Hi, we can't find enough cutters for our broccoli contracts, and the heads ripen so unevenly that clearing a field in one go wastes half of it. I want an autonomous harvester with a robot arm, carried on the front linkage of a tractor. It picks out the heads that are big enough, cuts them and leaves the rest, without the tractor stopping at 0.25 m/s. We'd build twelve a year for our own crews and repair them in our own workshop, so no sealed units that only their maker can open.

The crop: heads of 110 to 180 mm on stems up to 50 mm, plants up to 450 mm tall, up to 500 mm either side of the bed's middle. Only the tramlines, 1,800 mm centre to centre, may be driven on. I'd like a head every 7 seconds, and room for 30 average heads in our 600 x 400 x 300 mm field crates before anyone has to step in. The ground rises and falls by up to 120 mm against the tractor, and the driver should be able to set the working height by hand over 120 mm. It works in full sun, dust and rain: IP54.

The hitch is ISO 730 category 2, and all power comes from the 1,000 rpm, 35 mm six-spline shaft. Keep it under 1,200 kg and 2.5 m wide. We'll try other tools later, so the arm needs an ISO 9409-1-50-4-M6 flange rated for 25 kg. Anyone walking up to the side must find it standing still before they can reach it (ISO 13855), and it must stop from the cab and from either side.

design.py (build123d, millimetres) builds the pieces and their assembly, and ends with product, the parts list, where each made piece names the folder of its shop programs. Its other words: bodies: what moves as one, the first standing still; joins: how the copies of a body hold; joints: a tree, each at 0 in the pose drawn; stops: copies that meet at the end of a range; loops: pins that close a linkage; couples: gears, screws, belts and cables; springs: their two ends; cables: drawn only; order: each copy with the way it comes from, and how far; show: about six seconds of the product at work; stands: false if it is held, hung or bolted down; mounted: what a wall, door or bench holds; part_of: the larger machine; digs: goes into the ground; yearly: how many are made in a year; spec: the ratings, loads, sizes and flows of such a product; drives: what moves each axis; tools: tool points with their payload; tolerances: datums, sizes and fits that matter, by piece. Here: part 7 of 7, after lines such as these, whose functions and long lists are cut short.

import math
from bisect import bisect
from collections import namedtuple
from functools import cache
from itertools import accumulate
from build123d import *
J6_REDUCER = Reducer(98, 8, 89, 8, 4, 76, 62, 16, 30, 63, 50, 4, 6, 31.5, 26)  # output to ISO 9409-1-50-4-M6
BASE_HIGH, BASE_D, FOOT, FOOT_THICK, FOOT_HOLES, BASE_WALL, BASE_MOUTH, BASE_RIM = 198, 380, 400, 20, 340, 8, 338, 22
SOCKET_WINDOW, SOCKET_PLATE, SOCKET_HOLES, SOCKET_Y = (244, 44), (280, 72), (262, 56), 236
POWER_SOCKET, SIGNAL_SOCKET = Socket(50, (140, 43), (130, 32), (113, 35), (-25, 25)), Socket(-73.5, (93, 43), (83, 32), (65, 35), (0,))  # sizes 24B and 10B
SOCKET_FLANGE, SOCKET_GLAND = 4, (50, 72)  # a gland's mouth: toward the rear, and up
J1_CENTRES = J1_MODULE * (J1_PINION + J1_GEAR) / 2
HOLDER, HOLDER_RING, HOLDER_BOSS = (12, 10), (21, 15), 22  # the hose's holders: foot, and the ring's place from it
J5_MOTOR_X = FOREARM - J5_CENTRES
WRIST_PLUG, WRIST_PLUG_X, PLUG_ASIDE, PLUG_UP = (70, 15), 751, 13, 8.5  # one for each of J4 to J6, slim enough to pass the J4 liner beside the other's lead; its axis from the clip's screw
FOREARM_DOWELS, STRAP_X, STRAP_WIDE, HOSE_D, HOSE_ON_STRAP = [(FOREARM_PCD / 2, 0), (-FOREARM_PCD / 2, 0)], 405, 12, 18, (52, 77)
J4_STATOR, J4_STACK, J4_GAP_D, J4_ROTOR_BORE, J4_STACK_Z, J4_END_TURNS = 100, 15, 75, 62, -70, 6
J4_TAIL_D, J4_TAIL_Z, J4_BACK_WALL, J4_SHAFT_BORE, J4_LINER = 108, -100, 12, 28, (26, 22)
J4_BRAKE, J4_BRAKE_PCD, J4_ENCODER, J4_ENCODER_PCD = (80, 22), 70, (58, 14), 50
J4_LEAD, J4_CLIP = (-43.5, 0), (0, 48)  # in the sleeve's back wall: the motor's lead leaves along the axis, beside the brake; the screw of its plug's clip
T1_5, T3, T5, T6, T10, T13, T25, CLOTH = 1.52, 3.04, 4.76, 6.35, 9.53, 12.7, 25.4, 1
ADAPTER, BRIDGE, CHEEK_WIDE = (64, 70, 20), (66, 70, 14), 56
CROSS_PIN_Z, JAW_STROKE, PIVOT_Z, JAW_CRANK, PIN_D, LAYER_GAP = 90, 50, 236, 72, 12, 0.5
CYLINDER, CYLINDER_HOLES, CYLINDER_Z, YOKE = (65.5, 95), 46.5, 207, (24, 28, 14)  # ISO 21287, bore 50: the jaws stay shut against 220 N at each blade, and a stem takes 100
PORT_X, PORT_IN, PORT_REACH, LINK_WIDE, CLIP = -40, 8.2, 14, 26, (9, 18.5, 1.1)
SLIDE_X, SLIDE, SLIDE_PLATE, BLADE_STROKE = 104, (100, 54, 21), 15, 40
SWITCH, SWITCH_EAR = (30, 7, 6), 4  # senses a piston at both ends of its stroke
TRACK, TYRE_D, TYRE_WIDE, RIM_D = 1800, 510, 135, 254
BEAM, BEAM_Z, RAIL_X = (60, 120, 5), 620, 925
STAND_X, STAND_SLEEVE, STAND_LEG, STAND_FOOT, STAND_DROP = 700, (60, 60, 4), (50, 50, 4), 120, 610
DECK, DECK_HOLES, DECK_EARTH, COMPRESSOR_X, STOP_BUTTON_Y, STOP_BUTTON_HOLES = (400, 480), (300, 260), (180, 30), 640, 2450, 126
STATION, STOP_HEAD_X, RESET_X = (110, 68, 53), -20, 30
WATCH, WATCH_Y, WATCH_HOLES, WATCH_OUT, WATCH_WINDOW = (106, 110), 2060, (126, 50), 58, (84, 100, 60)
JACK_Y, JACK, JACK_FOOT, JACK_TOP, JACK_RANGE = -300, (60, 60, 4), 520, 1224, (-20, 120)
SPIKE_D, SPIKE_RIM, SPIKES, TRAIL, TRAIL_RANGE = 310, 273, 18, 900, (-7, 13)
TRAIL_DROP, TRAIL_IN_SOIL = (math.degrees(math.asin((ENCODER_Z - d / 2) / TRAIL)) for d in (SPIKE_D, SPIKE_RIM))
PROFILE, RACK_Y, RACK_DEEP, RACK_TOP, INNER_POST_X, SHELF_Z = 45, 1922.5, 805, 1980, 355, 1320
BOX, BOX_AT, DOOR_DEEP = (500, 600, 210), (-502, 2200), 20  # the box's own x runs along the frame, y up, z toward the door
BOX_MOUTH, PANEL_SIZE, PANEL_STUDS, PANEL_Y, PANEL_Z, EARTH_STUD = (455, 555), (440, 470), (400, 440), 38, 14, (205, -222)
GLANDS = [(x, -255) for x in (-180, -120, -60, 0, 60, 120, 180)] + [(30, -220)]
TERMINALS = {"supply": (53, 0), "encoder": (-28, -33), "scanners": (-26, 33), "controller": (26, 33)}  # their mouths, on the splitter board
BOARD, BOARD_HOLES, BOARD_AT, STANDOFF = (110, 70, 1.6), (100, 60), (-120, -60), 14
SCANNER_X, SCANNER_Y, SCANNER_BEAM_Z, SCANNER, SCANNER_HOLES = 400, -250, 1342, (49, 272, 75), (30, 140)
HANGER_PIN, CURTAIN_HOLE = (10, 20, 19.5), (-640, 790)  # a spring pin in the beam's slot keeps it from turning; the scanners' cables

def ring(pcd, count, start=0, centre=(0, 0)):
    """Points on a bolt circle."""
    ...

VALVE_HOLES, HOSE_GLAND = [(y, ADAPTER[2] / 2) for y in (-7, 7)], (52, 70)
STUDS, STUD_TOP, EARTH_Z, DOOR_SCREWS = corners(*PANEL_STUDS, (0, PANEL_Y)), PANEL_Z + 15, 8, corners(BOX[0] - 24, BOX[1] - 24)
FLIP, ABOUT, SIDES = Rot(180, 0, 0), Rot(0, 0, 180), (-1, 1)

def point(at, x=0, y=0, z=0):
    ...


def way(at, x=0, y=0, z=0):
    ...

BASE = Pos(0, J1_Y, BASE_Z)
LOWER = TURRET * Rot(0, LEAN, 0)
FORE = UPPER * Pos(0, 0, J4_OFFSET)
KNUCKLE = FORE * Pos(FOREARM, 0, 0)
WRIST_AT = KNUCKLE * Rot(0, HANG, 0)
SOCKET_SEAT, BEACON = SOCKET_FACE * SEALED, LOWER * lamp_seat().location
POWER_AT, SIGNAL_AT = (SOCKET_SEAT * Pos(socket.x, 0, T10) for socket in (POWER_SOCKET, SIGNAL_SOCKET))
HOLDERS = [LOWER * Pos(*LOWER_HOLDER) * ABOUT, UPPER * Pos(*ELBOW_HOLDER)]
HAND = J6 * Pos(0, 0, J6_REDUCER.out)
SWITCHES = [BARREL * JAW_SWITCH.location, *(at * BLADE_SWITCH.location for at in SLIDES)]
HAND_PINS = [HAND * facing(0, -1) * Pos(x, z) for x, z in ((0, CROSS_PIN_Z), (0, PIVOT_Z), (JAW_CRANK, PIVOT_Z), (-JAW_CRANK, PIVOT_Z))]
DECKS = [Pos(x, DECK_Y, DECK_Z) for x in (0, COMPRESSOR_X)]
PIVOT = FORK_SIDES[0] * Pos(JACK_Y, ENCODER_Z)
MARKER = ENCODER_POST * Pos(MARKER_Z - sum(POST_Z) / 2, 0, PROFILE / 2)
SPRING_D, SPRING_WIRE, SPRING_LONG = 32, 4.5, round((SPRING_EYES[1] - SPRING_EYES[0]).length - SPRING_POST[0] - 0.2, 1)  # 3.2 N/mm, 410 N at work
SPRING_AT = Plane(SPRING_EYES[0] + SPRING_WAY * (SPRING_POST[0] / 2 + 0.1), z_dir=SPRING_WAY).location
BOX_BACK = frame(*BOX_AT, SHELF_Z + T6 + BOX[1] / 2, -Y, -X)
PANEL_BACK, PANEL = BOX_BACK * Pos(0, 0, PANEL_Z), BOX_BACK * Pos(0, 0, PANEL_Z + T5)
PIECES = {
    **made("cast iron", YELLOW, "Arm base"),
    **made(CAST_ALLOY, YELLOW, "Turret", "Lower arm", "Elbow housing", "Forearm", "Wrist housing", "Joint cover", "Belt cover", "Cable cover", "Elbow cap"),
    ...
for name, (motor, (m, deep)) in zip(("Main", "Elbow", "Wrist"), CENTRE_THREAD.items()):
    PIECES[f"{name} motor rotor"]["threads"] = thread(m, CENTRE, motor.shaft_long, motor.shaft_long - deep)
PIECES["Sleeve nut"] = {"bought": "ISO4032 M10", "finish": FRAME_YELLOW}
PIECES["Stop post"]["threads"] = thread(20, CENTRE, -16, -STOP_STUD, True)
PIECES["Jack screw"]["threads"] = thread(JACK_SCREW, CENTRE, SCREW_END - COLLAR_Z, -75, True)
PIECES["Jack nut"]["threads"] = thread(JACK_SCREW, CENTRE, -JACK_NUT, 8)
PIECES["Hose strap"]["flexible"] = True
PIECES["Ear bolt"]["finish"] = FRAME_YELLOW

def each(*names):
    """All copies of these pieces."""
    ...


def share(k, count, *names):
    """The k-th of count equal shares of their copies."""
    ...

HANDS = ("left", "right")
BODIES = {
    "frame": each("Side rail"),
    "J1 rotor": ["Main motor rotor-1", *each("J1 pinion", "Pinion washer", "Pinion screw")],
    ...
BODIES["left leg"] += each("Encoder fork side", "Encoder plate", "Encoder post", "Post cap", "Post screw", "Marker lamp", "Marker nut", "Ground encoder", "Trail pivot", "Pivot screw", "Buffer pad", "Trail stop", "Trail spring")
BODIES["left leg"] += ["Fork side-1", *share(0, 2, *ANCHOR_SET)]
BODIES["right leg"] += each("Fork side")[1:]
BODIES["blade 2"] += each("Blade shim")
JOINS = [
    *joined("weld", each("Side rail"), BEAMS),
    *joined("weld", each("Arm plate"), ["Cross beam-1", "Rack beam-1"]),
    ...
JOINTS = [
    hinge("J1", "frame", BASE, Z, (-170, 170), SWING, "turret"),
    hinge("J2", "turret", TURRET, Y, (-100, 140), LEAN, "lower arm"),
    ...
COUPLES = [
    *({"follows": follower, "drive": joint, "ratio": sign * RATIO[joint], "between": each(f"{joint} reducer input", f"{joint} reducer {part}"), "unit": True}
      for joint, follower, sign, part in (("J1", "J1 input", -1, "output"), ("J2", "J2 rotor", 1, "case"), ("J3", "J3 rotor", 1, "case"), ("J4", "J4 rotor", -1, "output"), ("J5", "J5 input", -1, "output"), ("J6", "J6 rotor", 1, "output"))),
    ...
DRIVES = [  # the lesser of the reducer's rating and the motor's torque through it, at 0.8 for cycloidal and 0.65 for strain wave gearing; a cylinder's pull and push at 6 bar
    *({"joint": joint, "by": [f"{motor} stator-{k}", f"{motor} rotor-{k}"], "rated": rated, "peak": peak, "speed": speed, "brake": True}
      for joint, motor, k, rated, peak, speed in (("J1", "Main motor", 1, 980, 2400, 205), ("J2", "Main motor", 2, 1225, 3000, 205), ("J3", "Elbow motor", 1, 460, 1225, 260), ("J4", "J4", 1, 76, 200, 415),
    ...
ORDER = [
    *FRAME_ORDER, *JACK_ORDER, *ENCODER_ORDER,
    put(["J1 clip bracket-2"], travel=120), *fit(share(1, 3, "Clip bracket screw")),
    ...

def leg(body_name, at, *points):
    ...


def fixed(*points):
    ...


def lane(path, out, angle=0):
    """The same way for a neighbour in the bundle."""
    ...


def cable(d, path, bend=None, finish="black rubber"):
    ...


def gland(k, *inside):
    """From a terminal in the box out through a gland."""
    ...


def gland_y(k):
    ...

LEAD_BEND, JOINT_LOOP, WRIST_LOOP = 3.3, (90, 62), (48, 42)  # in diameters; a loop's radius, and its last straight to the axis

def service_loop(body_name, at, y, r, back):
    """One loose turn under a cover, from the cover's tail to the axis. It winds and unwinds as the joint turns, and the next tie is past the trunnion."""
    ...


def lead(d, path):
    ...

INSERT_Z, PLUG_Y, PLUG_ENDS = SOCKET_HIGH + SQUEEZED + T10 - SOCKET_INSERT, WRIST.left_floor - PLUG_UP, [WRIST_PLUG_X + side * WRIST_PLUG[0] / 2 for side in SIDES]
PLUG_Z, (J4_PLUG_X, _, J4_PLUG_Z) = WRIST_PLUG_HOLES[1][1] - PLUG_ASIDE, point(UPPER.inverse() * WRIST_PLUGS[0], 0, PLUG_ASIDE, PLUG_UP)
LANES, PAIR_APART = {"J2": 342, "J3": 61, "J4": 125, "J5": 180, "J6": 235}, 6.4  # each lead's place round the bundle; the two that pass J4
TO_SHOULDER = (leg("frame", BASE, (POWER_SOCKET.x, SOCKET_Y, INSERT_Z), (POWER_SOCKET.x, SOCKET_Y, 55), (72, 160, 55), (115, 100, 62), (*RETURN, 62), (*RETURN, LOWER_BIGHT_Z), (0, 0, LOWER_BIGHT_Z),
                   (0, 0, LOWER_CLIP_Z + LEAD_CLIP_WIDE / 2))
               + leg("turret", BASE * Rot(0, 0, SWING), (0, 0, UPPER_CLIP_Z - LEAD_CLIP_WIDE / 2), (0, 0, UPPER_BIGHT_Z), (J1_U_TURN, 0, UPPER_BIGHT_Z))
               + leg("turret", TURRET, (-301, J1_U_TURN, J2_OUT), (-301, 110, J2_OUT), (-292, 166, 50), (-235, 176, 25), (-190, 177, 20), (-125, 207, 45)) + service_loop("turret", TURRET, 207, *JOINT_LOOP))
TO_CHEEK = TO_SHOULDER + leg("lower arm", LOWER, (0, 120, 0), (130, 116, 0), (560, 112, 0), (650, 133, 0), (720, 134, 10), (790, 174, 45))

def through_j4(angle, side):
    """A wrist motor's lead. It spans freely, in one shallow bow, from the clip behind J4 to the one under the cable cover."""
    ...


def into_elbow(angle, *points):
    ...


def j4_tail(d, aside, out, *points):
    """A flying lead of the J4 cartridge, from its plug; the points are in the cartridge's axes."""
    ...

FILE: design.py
ARM_CABLES = [
    lead(9, leg("frame", BASE, (95, SOCKET_Y, INSERT_Z), (95, SOCKET_Y, 23.5), (62, 175, 23.5), (62, J1_CENTRES + 8, 23.5))),
    lead(10, leg("frame", BASE, (SIGNAL_SOCKET.x, SOCKET_Y, INSERT_Z), (SIGNAL_SOCKET.x, SOCKET_Y, 55), (0, 200, 55), (50, 200, 55))),  # the encoders' pairs, which part here into the motors' leads
    lead(9, lane(TO_SHOULDER + leg("lower arm", LOWER, (0, 126, 0)), 7, LANES["J2"]) + leg("lower arm", LOWER, (0, 126, 64), (0, 97.5, 64))),
    lead(8, into_elbow(LANES["J3"], (0, 110, 54), (0, 83, 54))),
    lead(6, into_elbow(LANES["J4"], (40, 100, 40), (46, 82, 75), (J4_PLUG_X, 76, J4_PLUG_Z), (J4_PLUG_X, WRIST_PLUG[0] / 2, J4_PLUG_Z))),
    j4_tail(5, (0, 2.5), 72, (-66, 22, -136), (*J4_LEAD, -136), (*J4_LEAD, J4_STACK_Z - J4_END_TURNS)),
    *(j4_tail(3, (aside, -2.5), out, *((*ring(d + more, 1, 140)[0], z) for more in (36, 0)))
      for aside, out, d, z in ((2, 58, J4_BRAKE[0], J4_TAIL_Z - J4_BRAKE[1] / 2), (-2, 54, J4_ENCODER[0], J4_TAIL_Z - J4_BRAKE[1] - J4_ENCODER[1] / 2))),
    through_j4(LANES["J5"], -1),
    through_j4(LANES["J6"], 1),
    lead(6, leg("forearm", FORE, (PLUG_ENDS[1], PLUG_Y, -PLUG_Z), (808, PLUG_Y, -PLUG_Z), (808, PLUG_Y, -51), (740, PLUG_Y, -42), (690, PLUG_Y, -20), (620, -56, -22), (545, -36, -40), (545, -22.5, 0), (J5_MOTOR_X - 21, -22.5, 0))),
    lead(6, leg("forearm", FORE, (PLUG_ENDS[1], PLUG_Y, PLUG_Z), (797, PLUG_Y, PLUG_Z), (815, -84, 28)) + service_loop("forearm", KNUCKLE, -84, *WRIST_LOOP) + leg("wrist", WRIST_AT, (0, -33.8, 0), (-64, -33.8, 0), (-74, -21, 0))),
    lead(4, TO_CHEEK[:-1] + leg("lower arm", LOWER, (790, 162, 30), (860, 158, 55), (930, 158, 62)) + leg("lower arm", BEACON, (6, 0, -45), (3, 0, -30), (0, 0, -10))),
]

# from the controller and the compressor over the top rail to the arm
LOOP_Z, BUNDLE_X, BUNDLE_Y, FEED_D, SIGNAL_D = RACK_TOP + 32, -296, RACK_Y - 50, 20, 16


def over_rail(x, k):
    return [(x, RACK_Y + 90, LOOP_Z - 60), (x, RACK_Y + 60, LOOP_Z), (x, BUNDLE_Y, LOOP_Z), (x, BUNDLE_Y, 1850), (BUNDLE_X + (FEED_D + 1) * k, BUNDLE_Y, 1730)]


def into_hood(at, x, back):
    """Down behind a connector, and forward into its gland."""
    out, up = SOCKET_GLAND
    return leg("frame", at, (x, out + back, up), (x, out, up))


def arm_feed(k, x, start):
    down, end, hangs = into_hood(POWER_AT, POWER_SOCKET.glands[k], 65 + 22 * k), point(POWER_AT, POWER_SOCKET.glands[k]), BUNDLE_X + (FEED_D + 1) * k
    y = down[0][1].Y
    return fixed((start, 2170, 1721), (start, 2170, 1800), *over_rail(x, k), (hangs, BUNDLE_Y, 1380), (hangs, y, 1170), (end[0], y, 1100 + 30 * k)) + down


def holder(body_name, k, *along):
    return leg(body_name, HOLDERS[k], *((x, *HOLDER_RING) for x in along))


# the hose slides in its two holders: the bight between them gives what J4 winds onto the forearm, and the one at the wrist serves J5 and J6 together
DRESS_HOSE = (fixed((COMPRESSOR_X - 55, 2610, 1190), (430, 2610, 1190), (430, 2200, 1180), (-300, 2100, 1235), (-300, 2090, 1750), *over_rail(-352, -1), (BUNDLE_X - FEED_D - 1, BUNDLE_Y, 1440), (BUNDLE_X - 10, 1700, 1380))
              + leg("lower arm", LOWER, (250, -222, 70)) + holder("lower arm", 0, 90, -80) + leg("lower arm", LOWER, (790, -40, 330), (930, 70, 290))
              + leg("elbow", FORE, (-135, 88, -60)) + holder("elbow", 1, -165, 70) + leg("forearm", FORE, (300, 62, 78), (350, *HOSE_ON_STRAP), (450, *HOSE_ON_STRAP), (600, 112, 82), (760, 150, 150))
              + leg("hand", HAND, (110, 270, -30), (-80, 300, 70), (-220, 170, 90), (-200, 0, HOSE_GLAND[1]), (-ADAPTER[0] / 2 - HOSE_GLAND[0], 0, HOSE_GLAND[1])))
AIR = "#2d62b5 plastic"
HAND_HOSES = [
    cable(6, leg("hand", HAND, (PORT_X, 0, 92), (PORT_X, 0, CYLINDER_Z - CYLINDER[1] + PORT_IN - PORT_REACH)), None, AIR),
    cable(6, leg("hand", HAND, (PORT_X, 13, 92), (PORT_X, 13, 140), (PORT_X, 0, 168), (PORT_X, 0, CYLINDER_Z - PORT_IN - PORT_REACH)), None, AIR),
    *(cable(4, leg("hand", HAND, (-38, y, 92), *([(-38, y, 105), (60, y, 105)] if side > 0 else [(-38, y, 135)]), (side * 110, y, 190))
            + leg(f"jaw {(3 - side) // 2}", HAND, (side * 170, y, 280), (side * 240, y, 350), (side * 240, math.copysign(10, y), 393.5), (side * (SLIDE_X + SLIDE[0]), math.copysign(10, y), 393.5)), 30, AIR)
      for side, y in ((1, -27), (1, 27), (-1, -22), (-1, 22))),
]
SWITCH_END = (SWITCH_EAR + SWITCH[0], 0, SWITCH[2] / 2)
SWITCH_LEADS = [
    cable(3, leg("hand", HAND, (-38, -17, 92), (-38, -17, 105), (40, -17, 105), (CYLINDER[0] / 2 + SWITCH_END[2], 0, 132)) + leg("hand", SWITCHES[0], SWITCH_END), 10),
    *(cable(3, leg("hand", HAND, (-38, y, 92), *([(-38, y, 105), (60, y, 105)] if side > 0 else [(-38, y, 135)]), (side * 110, y, 190))
            + leg(f"jaw {k}", HAND, (side * 170, y, 280), (side * 228, side * 32, 350)) + leg(f"jaw {k}", SWITCHES[k], (94, 0, SWITCH_END[2]), SWITCH_END)) for k, side, y in ((1, 1, 17), (2, -1, -12))),
]

# on the frame
GLAND_Z, DROP_X, GREY, EARTH = SHELF_Z + T6 + BOX[1] / 2 + GLANDS[0][1], -425, "#9a9c9e rubber", "#8fae1c plastic"


def down_left(k, y):
    """Down through the shelf, on the way to the left rail."""
    return fixed((DROP_X, gland_y(k), GLAND_Z), (DROP_X, y, SHELF_Z - 20), (DROP_X, y, 1150))


def terminal(name):
    """Where a wire enters the splitter, in the box."""
    return tuple(a + b for a, b in zip(BOARD_AT, TERMINALS[name]))


TO_STOPS = gland(6, (172, -95, 40), (180, -190, 40)) + fixed((DROP_X, gland_y(6), GLAND_Z), (DROP_X, 2160, GLAND_Z), (DROP_X, 2160, 880))
TO_WATCHES = gland(7, (186, -95, 70), (186, -170, 70), (30, -170, 70)) + fixed((-448, gland_y(7), GLAND_Z + GLANDS[7][1] - GLANDS[0][1]), (-448, gland_y(7), 905))
TO_FORK = gland(1, (*terminal("encoder"), 16), (terminal("encoder")[0], -140, 16), (-120, -190, 35)) + down_left(1, 2315) + fixed((-880, 2200, 900), (-880, 2000, 875), (-880, 1850, 875), (-935, 1750, 867), (-935, -110, 867), (-975, -160, 867), (-975, -235, 778), (-985, -90, 700))
TO_SCANNERS = gland(0, (-195, 75, 40), (-195, -130, 40), (-180, -190, 40)) + fixed((-440, gland_y(0), GLAND_Z), (-440, gland_y(0), RACK_TOP + 16), (-740, 2060, RACK_TOP + 12))
TO_CAMERAS = gland(2, (-50, 75, 40), (-50, -130, 40), (-60, -190, 40)) + fixed((-410, gland_y(2), GLAND_Z), (-410, gland_y(2), 1480))
CAMERA_PLUG, BEHIND_RACK, BESIDE_POST = (1886, 1466), RACK_Y + PROFILE / 2 + 3, RAIL_X - PROFILE / 2 - 3
CAMERA_ROUTES = [
    [(-420, 1985, 1480), (-420, 1885, 1480), (-840, 1885, CAMERA_PLUG[1])],
    # the right camera's cable is tied behind the posts and the top rail, outside the turret's swing
    [(-INNER_POST_X, BEHIND_RACK, 1480), *((x, BEHIND_RACK, RACK_TOP - PROFILE / 2) for x in (-INNER_POST_X, BESIDE_POST)), (BESIDE_POST, BEHIND_RACK, CAMERA_PLUG[1]), (860, *CAMERA_PLUG)],
]
FRAME_CABLES = [
    cable(12, gland(4, (66, -85, 50), (60, -180, 50)) + fixed((-415, gland_y(4), GLAND_Z), (-415, 2200, 1270), (-415, 2300, 1100), (-300, 2480, 1100), (-100, 2480, 1100))),
    cable(12, gland(3, (32, -85, 50), (0, -180, 50)) + fixed((-410, gland_y(3), GLAND_Z), (-330, 2150, GLAND_Z + 10), (-200, 2165, GLAND_Z + 20), (-200, 2165, 1531))),
    cable(10, fixed((100, 2480, 1100), (330, 2480, 1110), (COMPRESSOR_X - 70, 2450, 1122))),
    cable(12, gland(5, (142, -95, 50), (120, -180, 50)) + fixed((-415, gland_y(5), GLAND_Z), (-415, gland_y(5), 1600), (-420, 2520, 1560), (-560, 2640, 1420), (-885, 2670, 1420), (-885, 2670, 1670), (-775, 2700, 1930),
                                                                (-775, 2800, 1900)), 70, "#e2641e rubber"),
    *(cable(FEED_D, arm_feed(k, x, start), 62) for k, x, start in ((0, -310, -195), (1, -225, -145))),
    cable(SIGNAL_D, fixed((-170, 2170, 1531), (-170, 2170, 1080)) + into_hood(SIGNAL_AT, SIGNAL_SOCKET.glands[0], 120), 60),
    cable(5, lane(gland(0, (150, -95, 80), (150, -150, 80), (-180, -150, 80)) + fixed((-420, gland_y(0), GLAND_Z), (-420, gland_y(0), 1410), (-380, 2185, 1410), (-125, 2185, 1410), (-125, 2185, 1531)), 3.5, 0)),
    cable(4, leg("frame", PANEL, (105, 107.5, 45), (105, 60, 45), (-100, 40, 95), (-100, -222, 95), (15 - BOX[0] / 2, -222, 95))),
    cable(HOSE_D, DRESS_HOSE, 90),
    cable(4, leg("forearm", FORE, (270, 56, 82), (295, 42, 82), (340, 33, 81), (385, 42, 79)), 30),  # a bight of the valves' cable, outside the hose's sleeve
    *(cable(5, lane(TO_STOPS, 3.2, 60 * side) + fixed((side * 860, 2200, 880), (side * 985, 2200, 880), (side * 985, 2260, 800), (side * 985, STOP_BUTTON_Y - STATION[0] / 2, 800))) for side in SIDES),
    *(cable(5, lane(TO_WATCHES, 2.8, 90 + 90 * side) + fixed((side * 860, 2165, 868), (side * 990, 2165, 868), (side * 990, 2165, 790), (side * 990, WATCH_Y + WATCH[0] / 2, 790))) for side in SIDES),
    cable(5, lane(TO_STOPS[:-1] + fixed((DROP_X, 2160, 1000)), 3.2, 180) + fixed((500, 2130, 1000), (500, 2590, 1000), (500, 2590, 1130), (COMPRESSOR_X - 55, 2590, 1130))),
    cable(5, fixed((-230, 2165, 1650), (-300, 2165, 1650), (-300, 2090 + HOSE_D / 2, 1650))),
    cable(4, leg("frame", PANEL, (65, -200, 50), (150, -222, 50), (150, EARTH_STUD[1], -4), (EARTH_STUD[0] - 3, EARTH_STUD[1], -4)), 15, EARTH),  # the feed's earth core
    cable(4, leg("frame", BOX_BACK, (*EARTH_STUD, STUD_TOP), (*EARTH_STUD, 90), (80, EARTH_STUD[1], 130), (190, EARTH_STUD[1], 170), (190, EARTH_STUD[1], BOX[2] - 2)), 15, EARTH),
    *(cable(6, leg("frame", deck, (*DECK_EARTH, T6 + 6), (*DECK_EARTH, z), (x, DECK_EARTH[1], z)), None, EARTH) for deck, x, z in zip(DECKS, (100, 70), (326, 382))),
    cable(5, lane(TO_FORK, 2.8, 0) + leg("left leg", PIVOT, (170, 30, -T10 - 25), (100, 0, -T10 - 38), (40, 0, -T10 - 38)), 40),
    cable(4, lane(TO_FORK, 2.8, 180) + leg("left leg", PIVOT, (170, 50, -T10 - 25), (0, 50, -T10 - 45)) + leg("left leg", MARKER, (60, -150, 25), (-190, -140, 20), (-190, -75, 20), (0, -75, 20), (0, -39, 20)), 25),  # with a drip loop under the lamp
    *(cable(5, lane(TO_SCANNERS, 2.8, 90 + 90 * side) + fixed(*[(-742 + 22 * side, y, z) for y, z in ((1975, RACK_TOP + 12), (1885, RACK_TOP + 12), (1882, 1580), (RACK_Y, 1500))],
                                                              *[(-891 + 3 * side, y, z) for y, z in ((RACK_Y, 1380), (RACK_Y, 867), (1880, 867))], (-912 + 4 * side, 1800, 867),  # down the post, behind the crate's way out
                                                              (-912 + 4 * side, 260, 867), *[(CURTAIN_HOLE[0] + 3 * side, y, CURTAIN_HOLE[1]) for y in (180, 25)], (CURTAIN_HOLE[0] + 3 * side, 25, 1280 + 3 * side),
                                                              (side * SCANNER_X, 25, 1280 + 3 * side), (side * SCANNER_X, SCANNER_Y + SCANNER[1] / 2, 1280)), 25, GREY) for side in SIDES),
    *(cable(4, lane(TO_CAMERAS, 3.6, 60 * side) + fixed(*route, (side * (RAIL_X - 10), *CAMERA_PLUG))) for side, route in zip(SIDES, CAMERA_ROUTES)),
    cable(5, lane(TO_CAMERAS, 3.2, 180) + fixed((-330, 2120, 1490), (-140, 2120, 1460), (-140, 2165, 1460), (-140, 2165, 1531))),
    *(cable(4, leg("frame", PANEL, *points), 15) for points in (
        [(60, 5, 30), (60, 50, 30), (90, 70, 30), (90, 107.5, 30)], [(65, 150, 30), (0, 150, 30)], [(180, 107.5, 30), (180, 15, 30)], [(140, 15, 50), (140, 45, 50), (-20, 45, 50), (-20, 75, 50)], [(125, -40, 60), (85, -40, 60)],
        [(75, 107.5, 16), (75, 70, 16), (-30, 30, 16), (-30, BOARD_AT[1], 16), (*terminal("supply"), 16)], [(*terminal("scanners"), 16), (terminal("scanners")[0], 75, 16)])),
    cable(4, lane(gland(1, (*terminal("controller"), 16), *[(terminal("controller")[0], y, z) for y, z in ((5, 16), (5, 60), (-140, 60))], (-120, -190, 55))
                  + fixed((-400, gland_y(1), GLAND_Z), (-400, gland_y(1), 1440), (-400, 2135, 1440), (-110, 2135, 1430), (-110, 2165, 1430), (-110, 2165, 1531)), 4, 90), 14),
]
CABLES = [*ARM_CABLES, *HAND_HOSES, *SWITCH_LEADS, *FRAME_CABLES]

# ---------------------------------------------------------------- one head picked, on the move

def arm_pose(swing, shoulder, elbow, roll=0, twist=0):
    """J5 keeps the hand plumb, but for the sideways lean that roll gives it."""
    return {"J1": swing, "J2": shoulder, "J3": elbow, "J4": roll, "J5": -shoulder - elbow, "J6": twist}


GROUND_SPEED, ROLLING = 300, {"left wheel": TYRE_D, "right wheel": TYRE_D, "spiked wheel": SPIKE_RIM}
CYCLE = [
    (0.7, {**arm_pose(16, 17, -7, 0, 10), "jaws": JAW_STROKE, "trailing arm": round(TRAIL_DROP - TRAIL_IN_SOIL, 1)}),  # over the head, jaws open
    (0.8, arm_pose(17, 51, -24, 20, -8)),  # down round it, leaning as the head does
    (0.5, {**arm_pose(19.5, 53.5, -16, 12.5, 2.5), "jaws": 0}),  # follows it back while the jaws close
    (0.3, {**arm_pose(21.5, 56.5, -11.5, 10.5, 7), "blade 1": BLADE_STROKE, "blade 2": BLADE_STROKE}),  # and still follows while it cuts the stem
    (0.9, arm_pose(15, -14, 3, 0, 9)),  # lifts
    (0.7, arm_pose(87, -24, 12, 0, 81)),  # swings over the right crate
    (0.5, arm_pose(87, 2, 13, 0, 81)),  # down into it
    (0.4, {"blade 1": 0, "blade 2": 0, "jaws": JAW_STROKE}),  # lets go
    (0.5, arm_pose(87, -24, 12, 0, 81)),  # up
    (0.8, {**arm_pose(0, 0, 0), "jaws": 0}),
]

product = {
    "name": "Selective broccoli harvester",
    "yearly": 12,
    "pieces": PIECES,

    "bodies": BODIES,
    "joins": JOINS,
    "joints": JOINTS,
    "stops": [
        *({"joint": "jaws", "at": at, "between": each("Jaw cylinder rod", "Jaw cylinder")} for at in (0, JAW_STROKE)),
        *({"joint": f"blade {k + 1}", "at": at, "between": share(k, 2, "Blade slide", "Blade cylinder")} for k in range(2) for at in (0, BLADE_STROKE)),
        *({"joint": f"{hand} leg", "at": at, "between": share(k, 2, *pair)} for k, hand in enumerate(HANDS) for at, pair in zip(JACK_RANGE, (("Fork beam", "Jack tube"), ("Jack nut", "Stop washer")))),
        *({"joint": f"{hand} stand", "at": at, "between": share(k, 2, stop, "Stand sleeve")} for k, hand in enumerate(HANDS) for at, stop in ((0, "Stand foot"), (STAND_DROP, "Stand stop"))),
        *({"joint": f"{hand} stand pin", "at": 0, "between": share(k, 2, "Stand pin", "Stand sleeve")} for k, hand in enumerate(HANDS)),
        *({"joint": "trailing arm", "at": at, "between": ["Trailing arm-1", stop]} for at, stop in zip(TRAIL_RANGE, each("Trail stop"))),
    ],
    "loops": [{"between": [f"push rod {k + 1}", f"jaw {k // 2 + 1}"], "at": point(HAND_PINS[2 + k // 2]), "axis": way(HAND_PINS[0], z=1)} for k in range(4)],
    "couples": COUPLES,
    "drives": DRIVES,
    "tools": [{"on": "J6 reducer output-1", "at": point(HAND), "payload_kg": 25}],  # the arm's rating at its flange, of which the hand takes 8
    "springs": [{"copy": "Trail spring-1", "from": ["left leg", point(SPRING_AT)], "to": ["trailing arm", point(SPRING_AT, z=SPRING_LONG)]}],
    # 3 x 230 V, generator: from its 20 A breaker a 12 mm cable to the contactors in the box, and on to the controller's amplifier (8 A); from its 10 A breaker a 10 mm cable to the compressor (5 A).
    #   Two phases from the contactors' inlet feed the fused 24 V supply and, in two more cores of the controller's cable, its processor, safety board and brake supply, which so stay on in a stop.
    #   Each of these cables has an earth core; the box has its earth stud and a strap to its door, and generator and compressor are bonded to the frame.
    # Motor bus 325 V, the controller's six-axis amplifier: two shielded 20 mm cables to the base's power connector. One carries J1 and J2 (14 A, 42 A peak; 4 mm2, on the 70 A contacts); the other J3 (7 A, 21 A peak;
    #   1.5 mm2, 40 A contacts), J4, J5 and J6 (3 A, 9 A peak; 0.75 mm2, 16 A contacts) and the six brakes (24 V, 1 A, from the controller's brake outputs; 10 A contacts).
    # 5 V, the controller's encoder inputs: a 16 mm cable to the signal connector, with three shielded pairs for each of the six encoders, and 24 V for the beacon.
    # In the arm each motor has one lead of loose fluoropolymer-insulated cores in a braid, made for twisting: J1 and J2 9 mm, J3 8 mm, J4, J5 and J6 6 mm; the beacon 4 mm.
    #   They are rated for 360 degrees of twist a metre each way. In J1 and J4 they hang free between two clips, which are closed with the joint at its zero mark, over rubber tape wound to 1 mm more than the bore.
    #   They are tied at the ends of each service loop. J4's motor, brake and encoder have flying leads to one plug under the elbow's cap; the J5 and J6 motors have a plug each under the cable cover.
    # 24 V 10 A, the buffered supply in the box: vision PC 3.8 A, safety relay, contactor coils and dump valve 0.8 A, two scanners 1.1 A (5 mm, with their data), two safety scanners 0.6 A (5 mm, with their outputs), two cameras 0.4 A (4 mm), splitter board 0.4 A, box fan 0.2 A (4 mm).
    #   The board feeds the ground encoder (5 mm) and the marker lamp (4 mm), and sends the encoder's tracks to the PC, for the scanners, and to the controller's tracking input (4 mm each).
    # The PC gives the controller its targets through a 5 mm cable. The 18 mm dress hose carries air at 6 bar to the valves on the hand, and a 5 mm cable from the controller's 24 V IO-Link port joins it
    #   for their coils and for the three cylinder switches (3 mm each, to the manifold). The blades go when the jaws report shut, and the arm follows the plant until both blades report through; else the hand opens and leaves it.
    # Stop circuit, two channels: a button on each side (5 mm) and the cab's (the orange 12 mm cable) in series into the safety relay. Its instant contacts go to the controller's safety board (5 mm), which brakes the axes,
    #   closes the brakes and takes the torque off; they also drop the compressor's dump valve (5 mm) and the lasers' enable line, which runs with the scanners' cables from the PC (4 mm). Its delayed contacts then drop the contactors.
    #   Nothing starts when a button is released: the relay waits for a blue reset button (two more cores in each station's cable), the air then rises slowly, and the cycle is started from the cab.
    #   The two safety scanners have the relay's other two inputs, and stop arm, air and lasers in the same way while anyone is beside the rig, as when a crate is changed. That stop is reset only in the cab, with both fields clear.
    "cables": CABLES,
    "order": ORDER,
    "show": [{"move": {**move, **{joint: round(360 * GROUND_SPEED * time / (math.pi * d)) for joint, d in ROLLING.items()}}, "seconds": seconds}
             for (seconds, move), time in zip(CYCLE, accumulate(seconds for seconds, _ in CYCLE))],
    "tolerances": {
        "Tool adapter": {"features": [{"at": [J6_REDUCER.out_pcd / 2, 0, 5], "size": "H7", "position": 0.03}]},
    },
    "stands": False,  # the tractor carries its rear end; unhitched, that rests on the two parking stands
    "mounted": each("Lower pin", "Top pin"),
    "digs": each("Spiked wheel"),
    "part_of": "tractor with front linkage and power take-off",
    "spec": {
        "grams": 1000000,
        "volts": 230,
        "watts": 4500,
        "ip": 54,
        "mates": [["J6 reducer output-1", "PCD 50"], ["Arm base-1", f"holes {FOOT_HOLES}"]],
    },
}
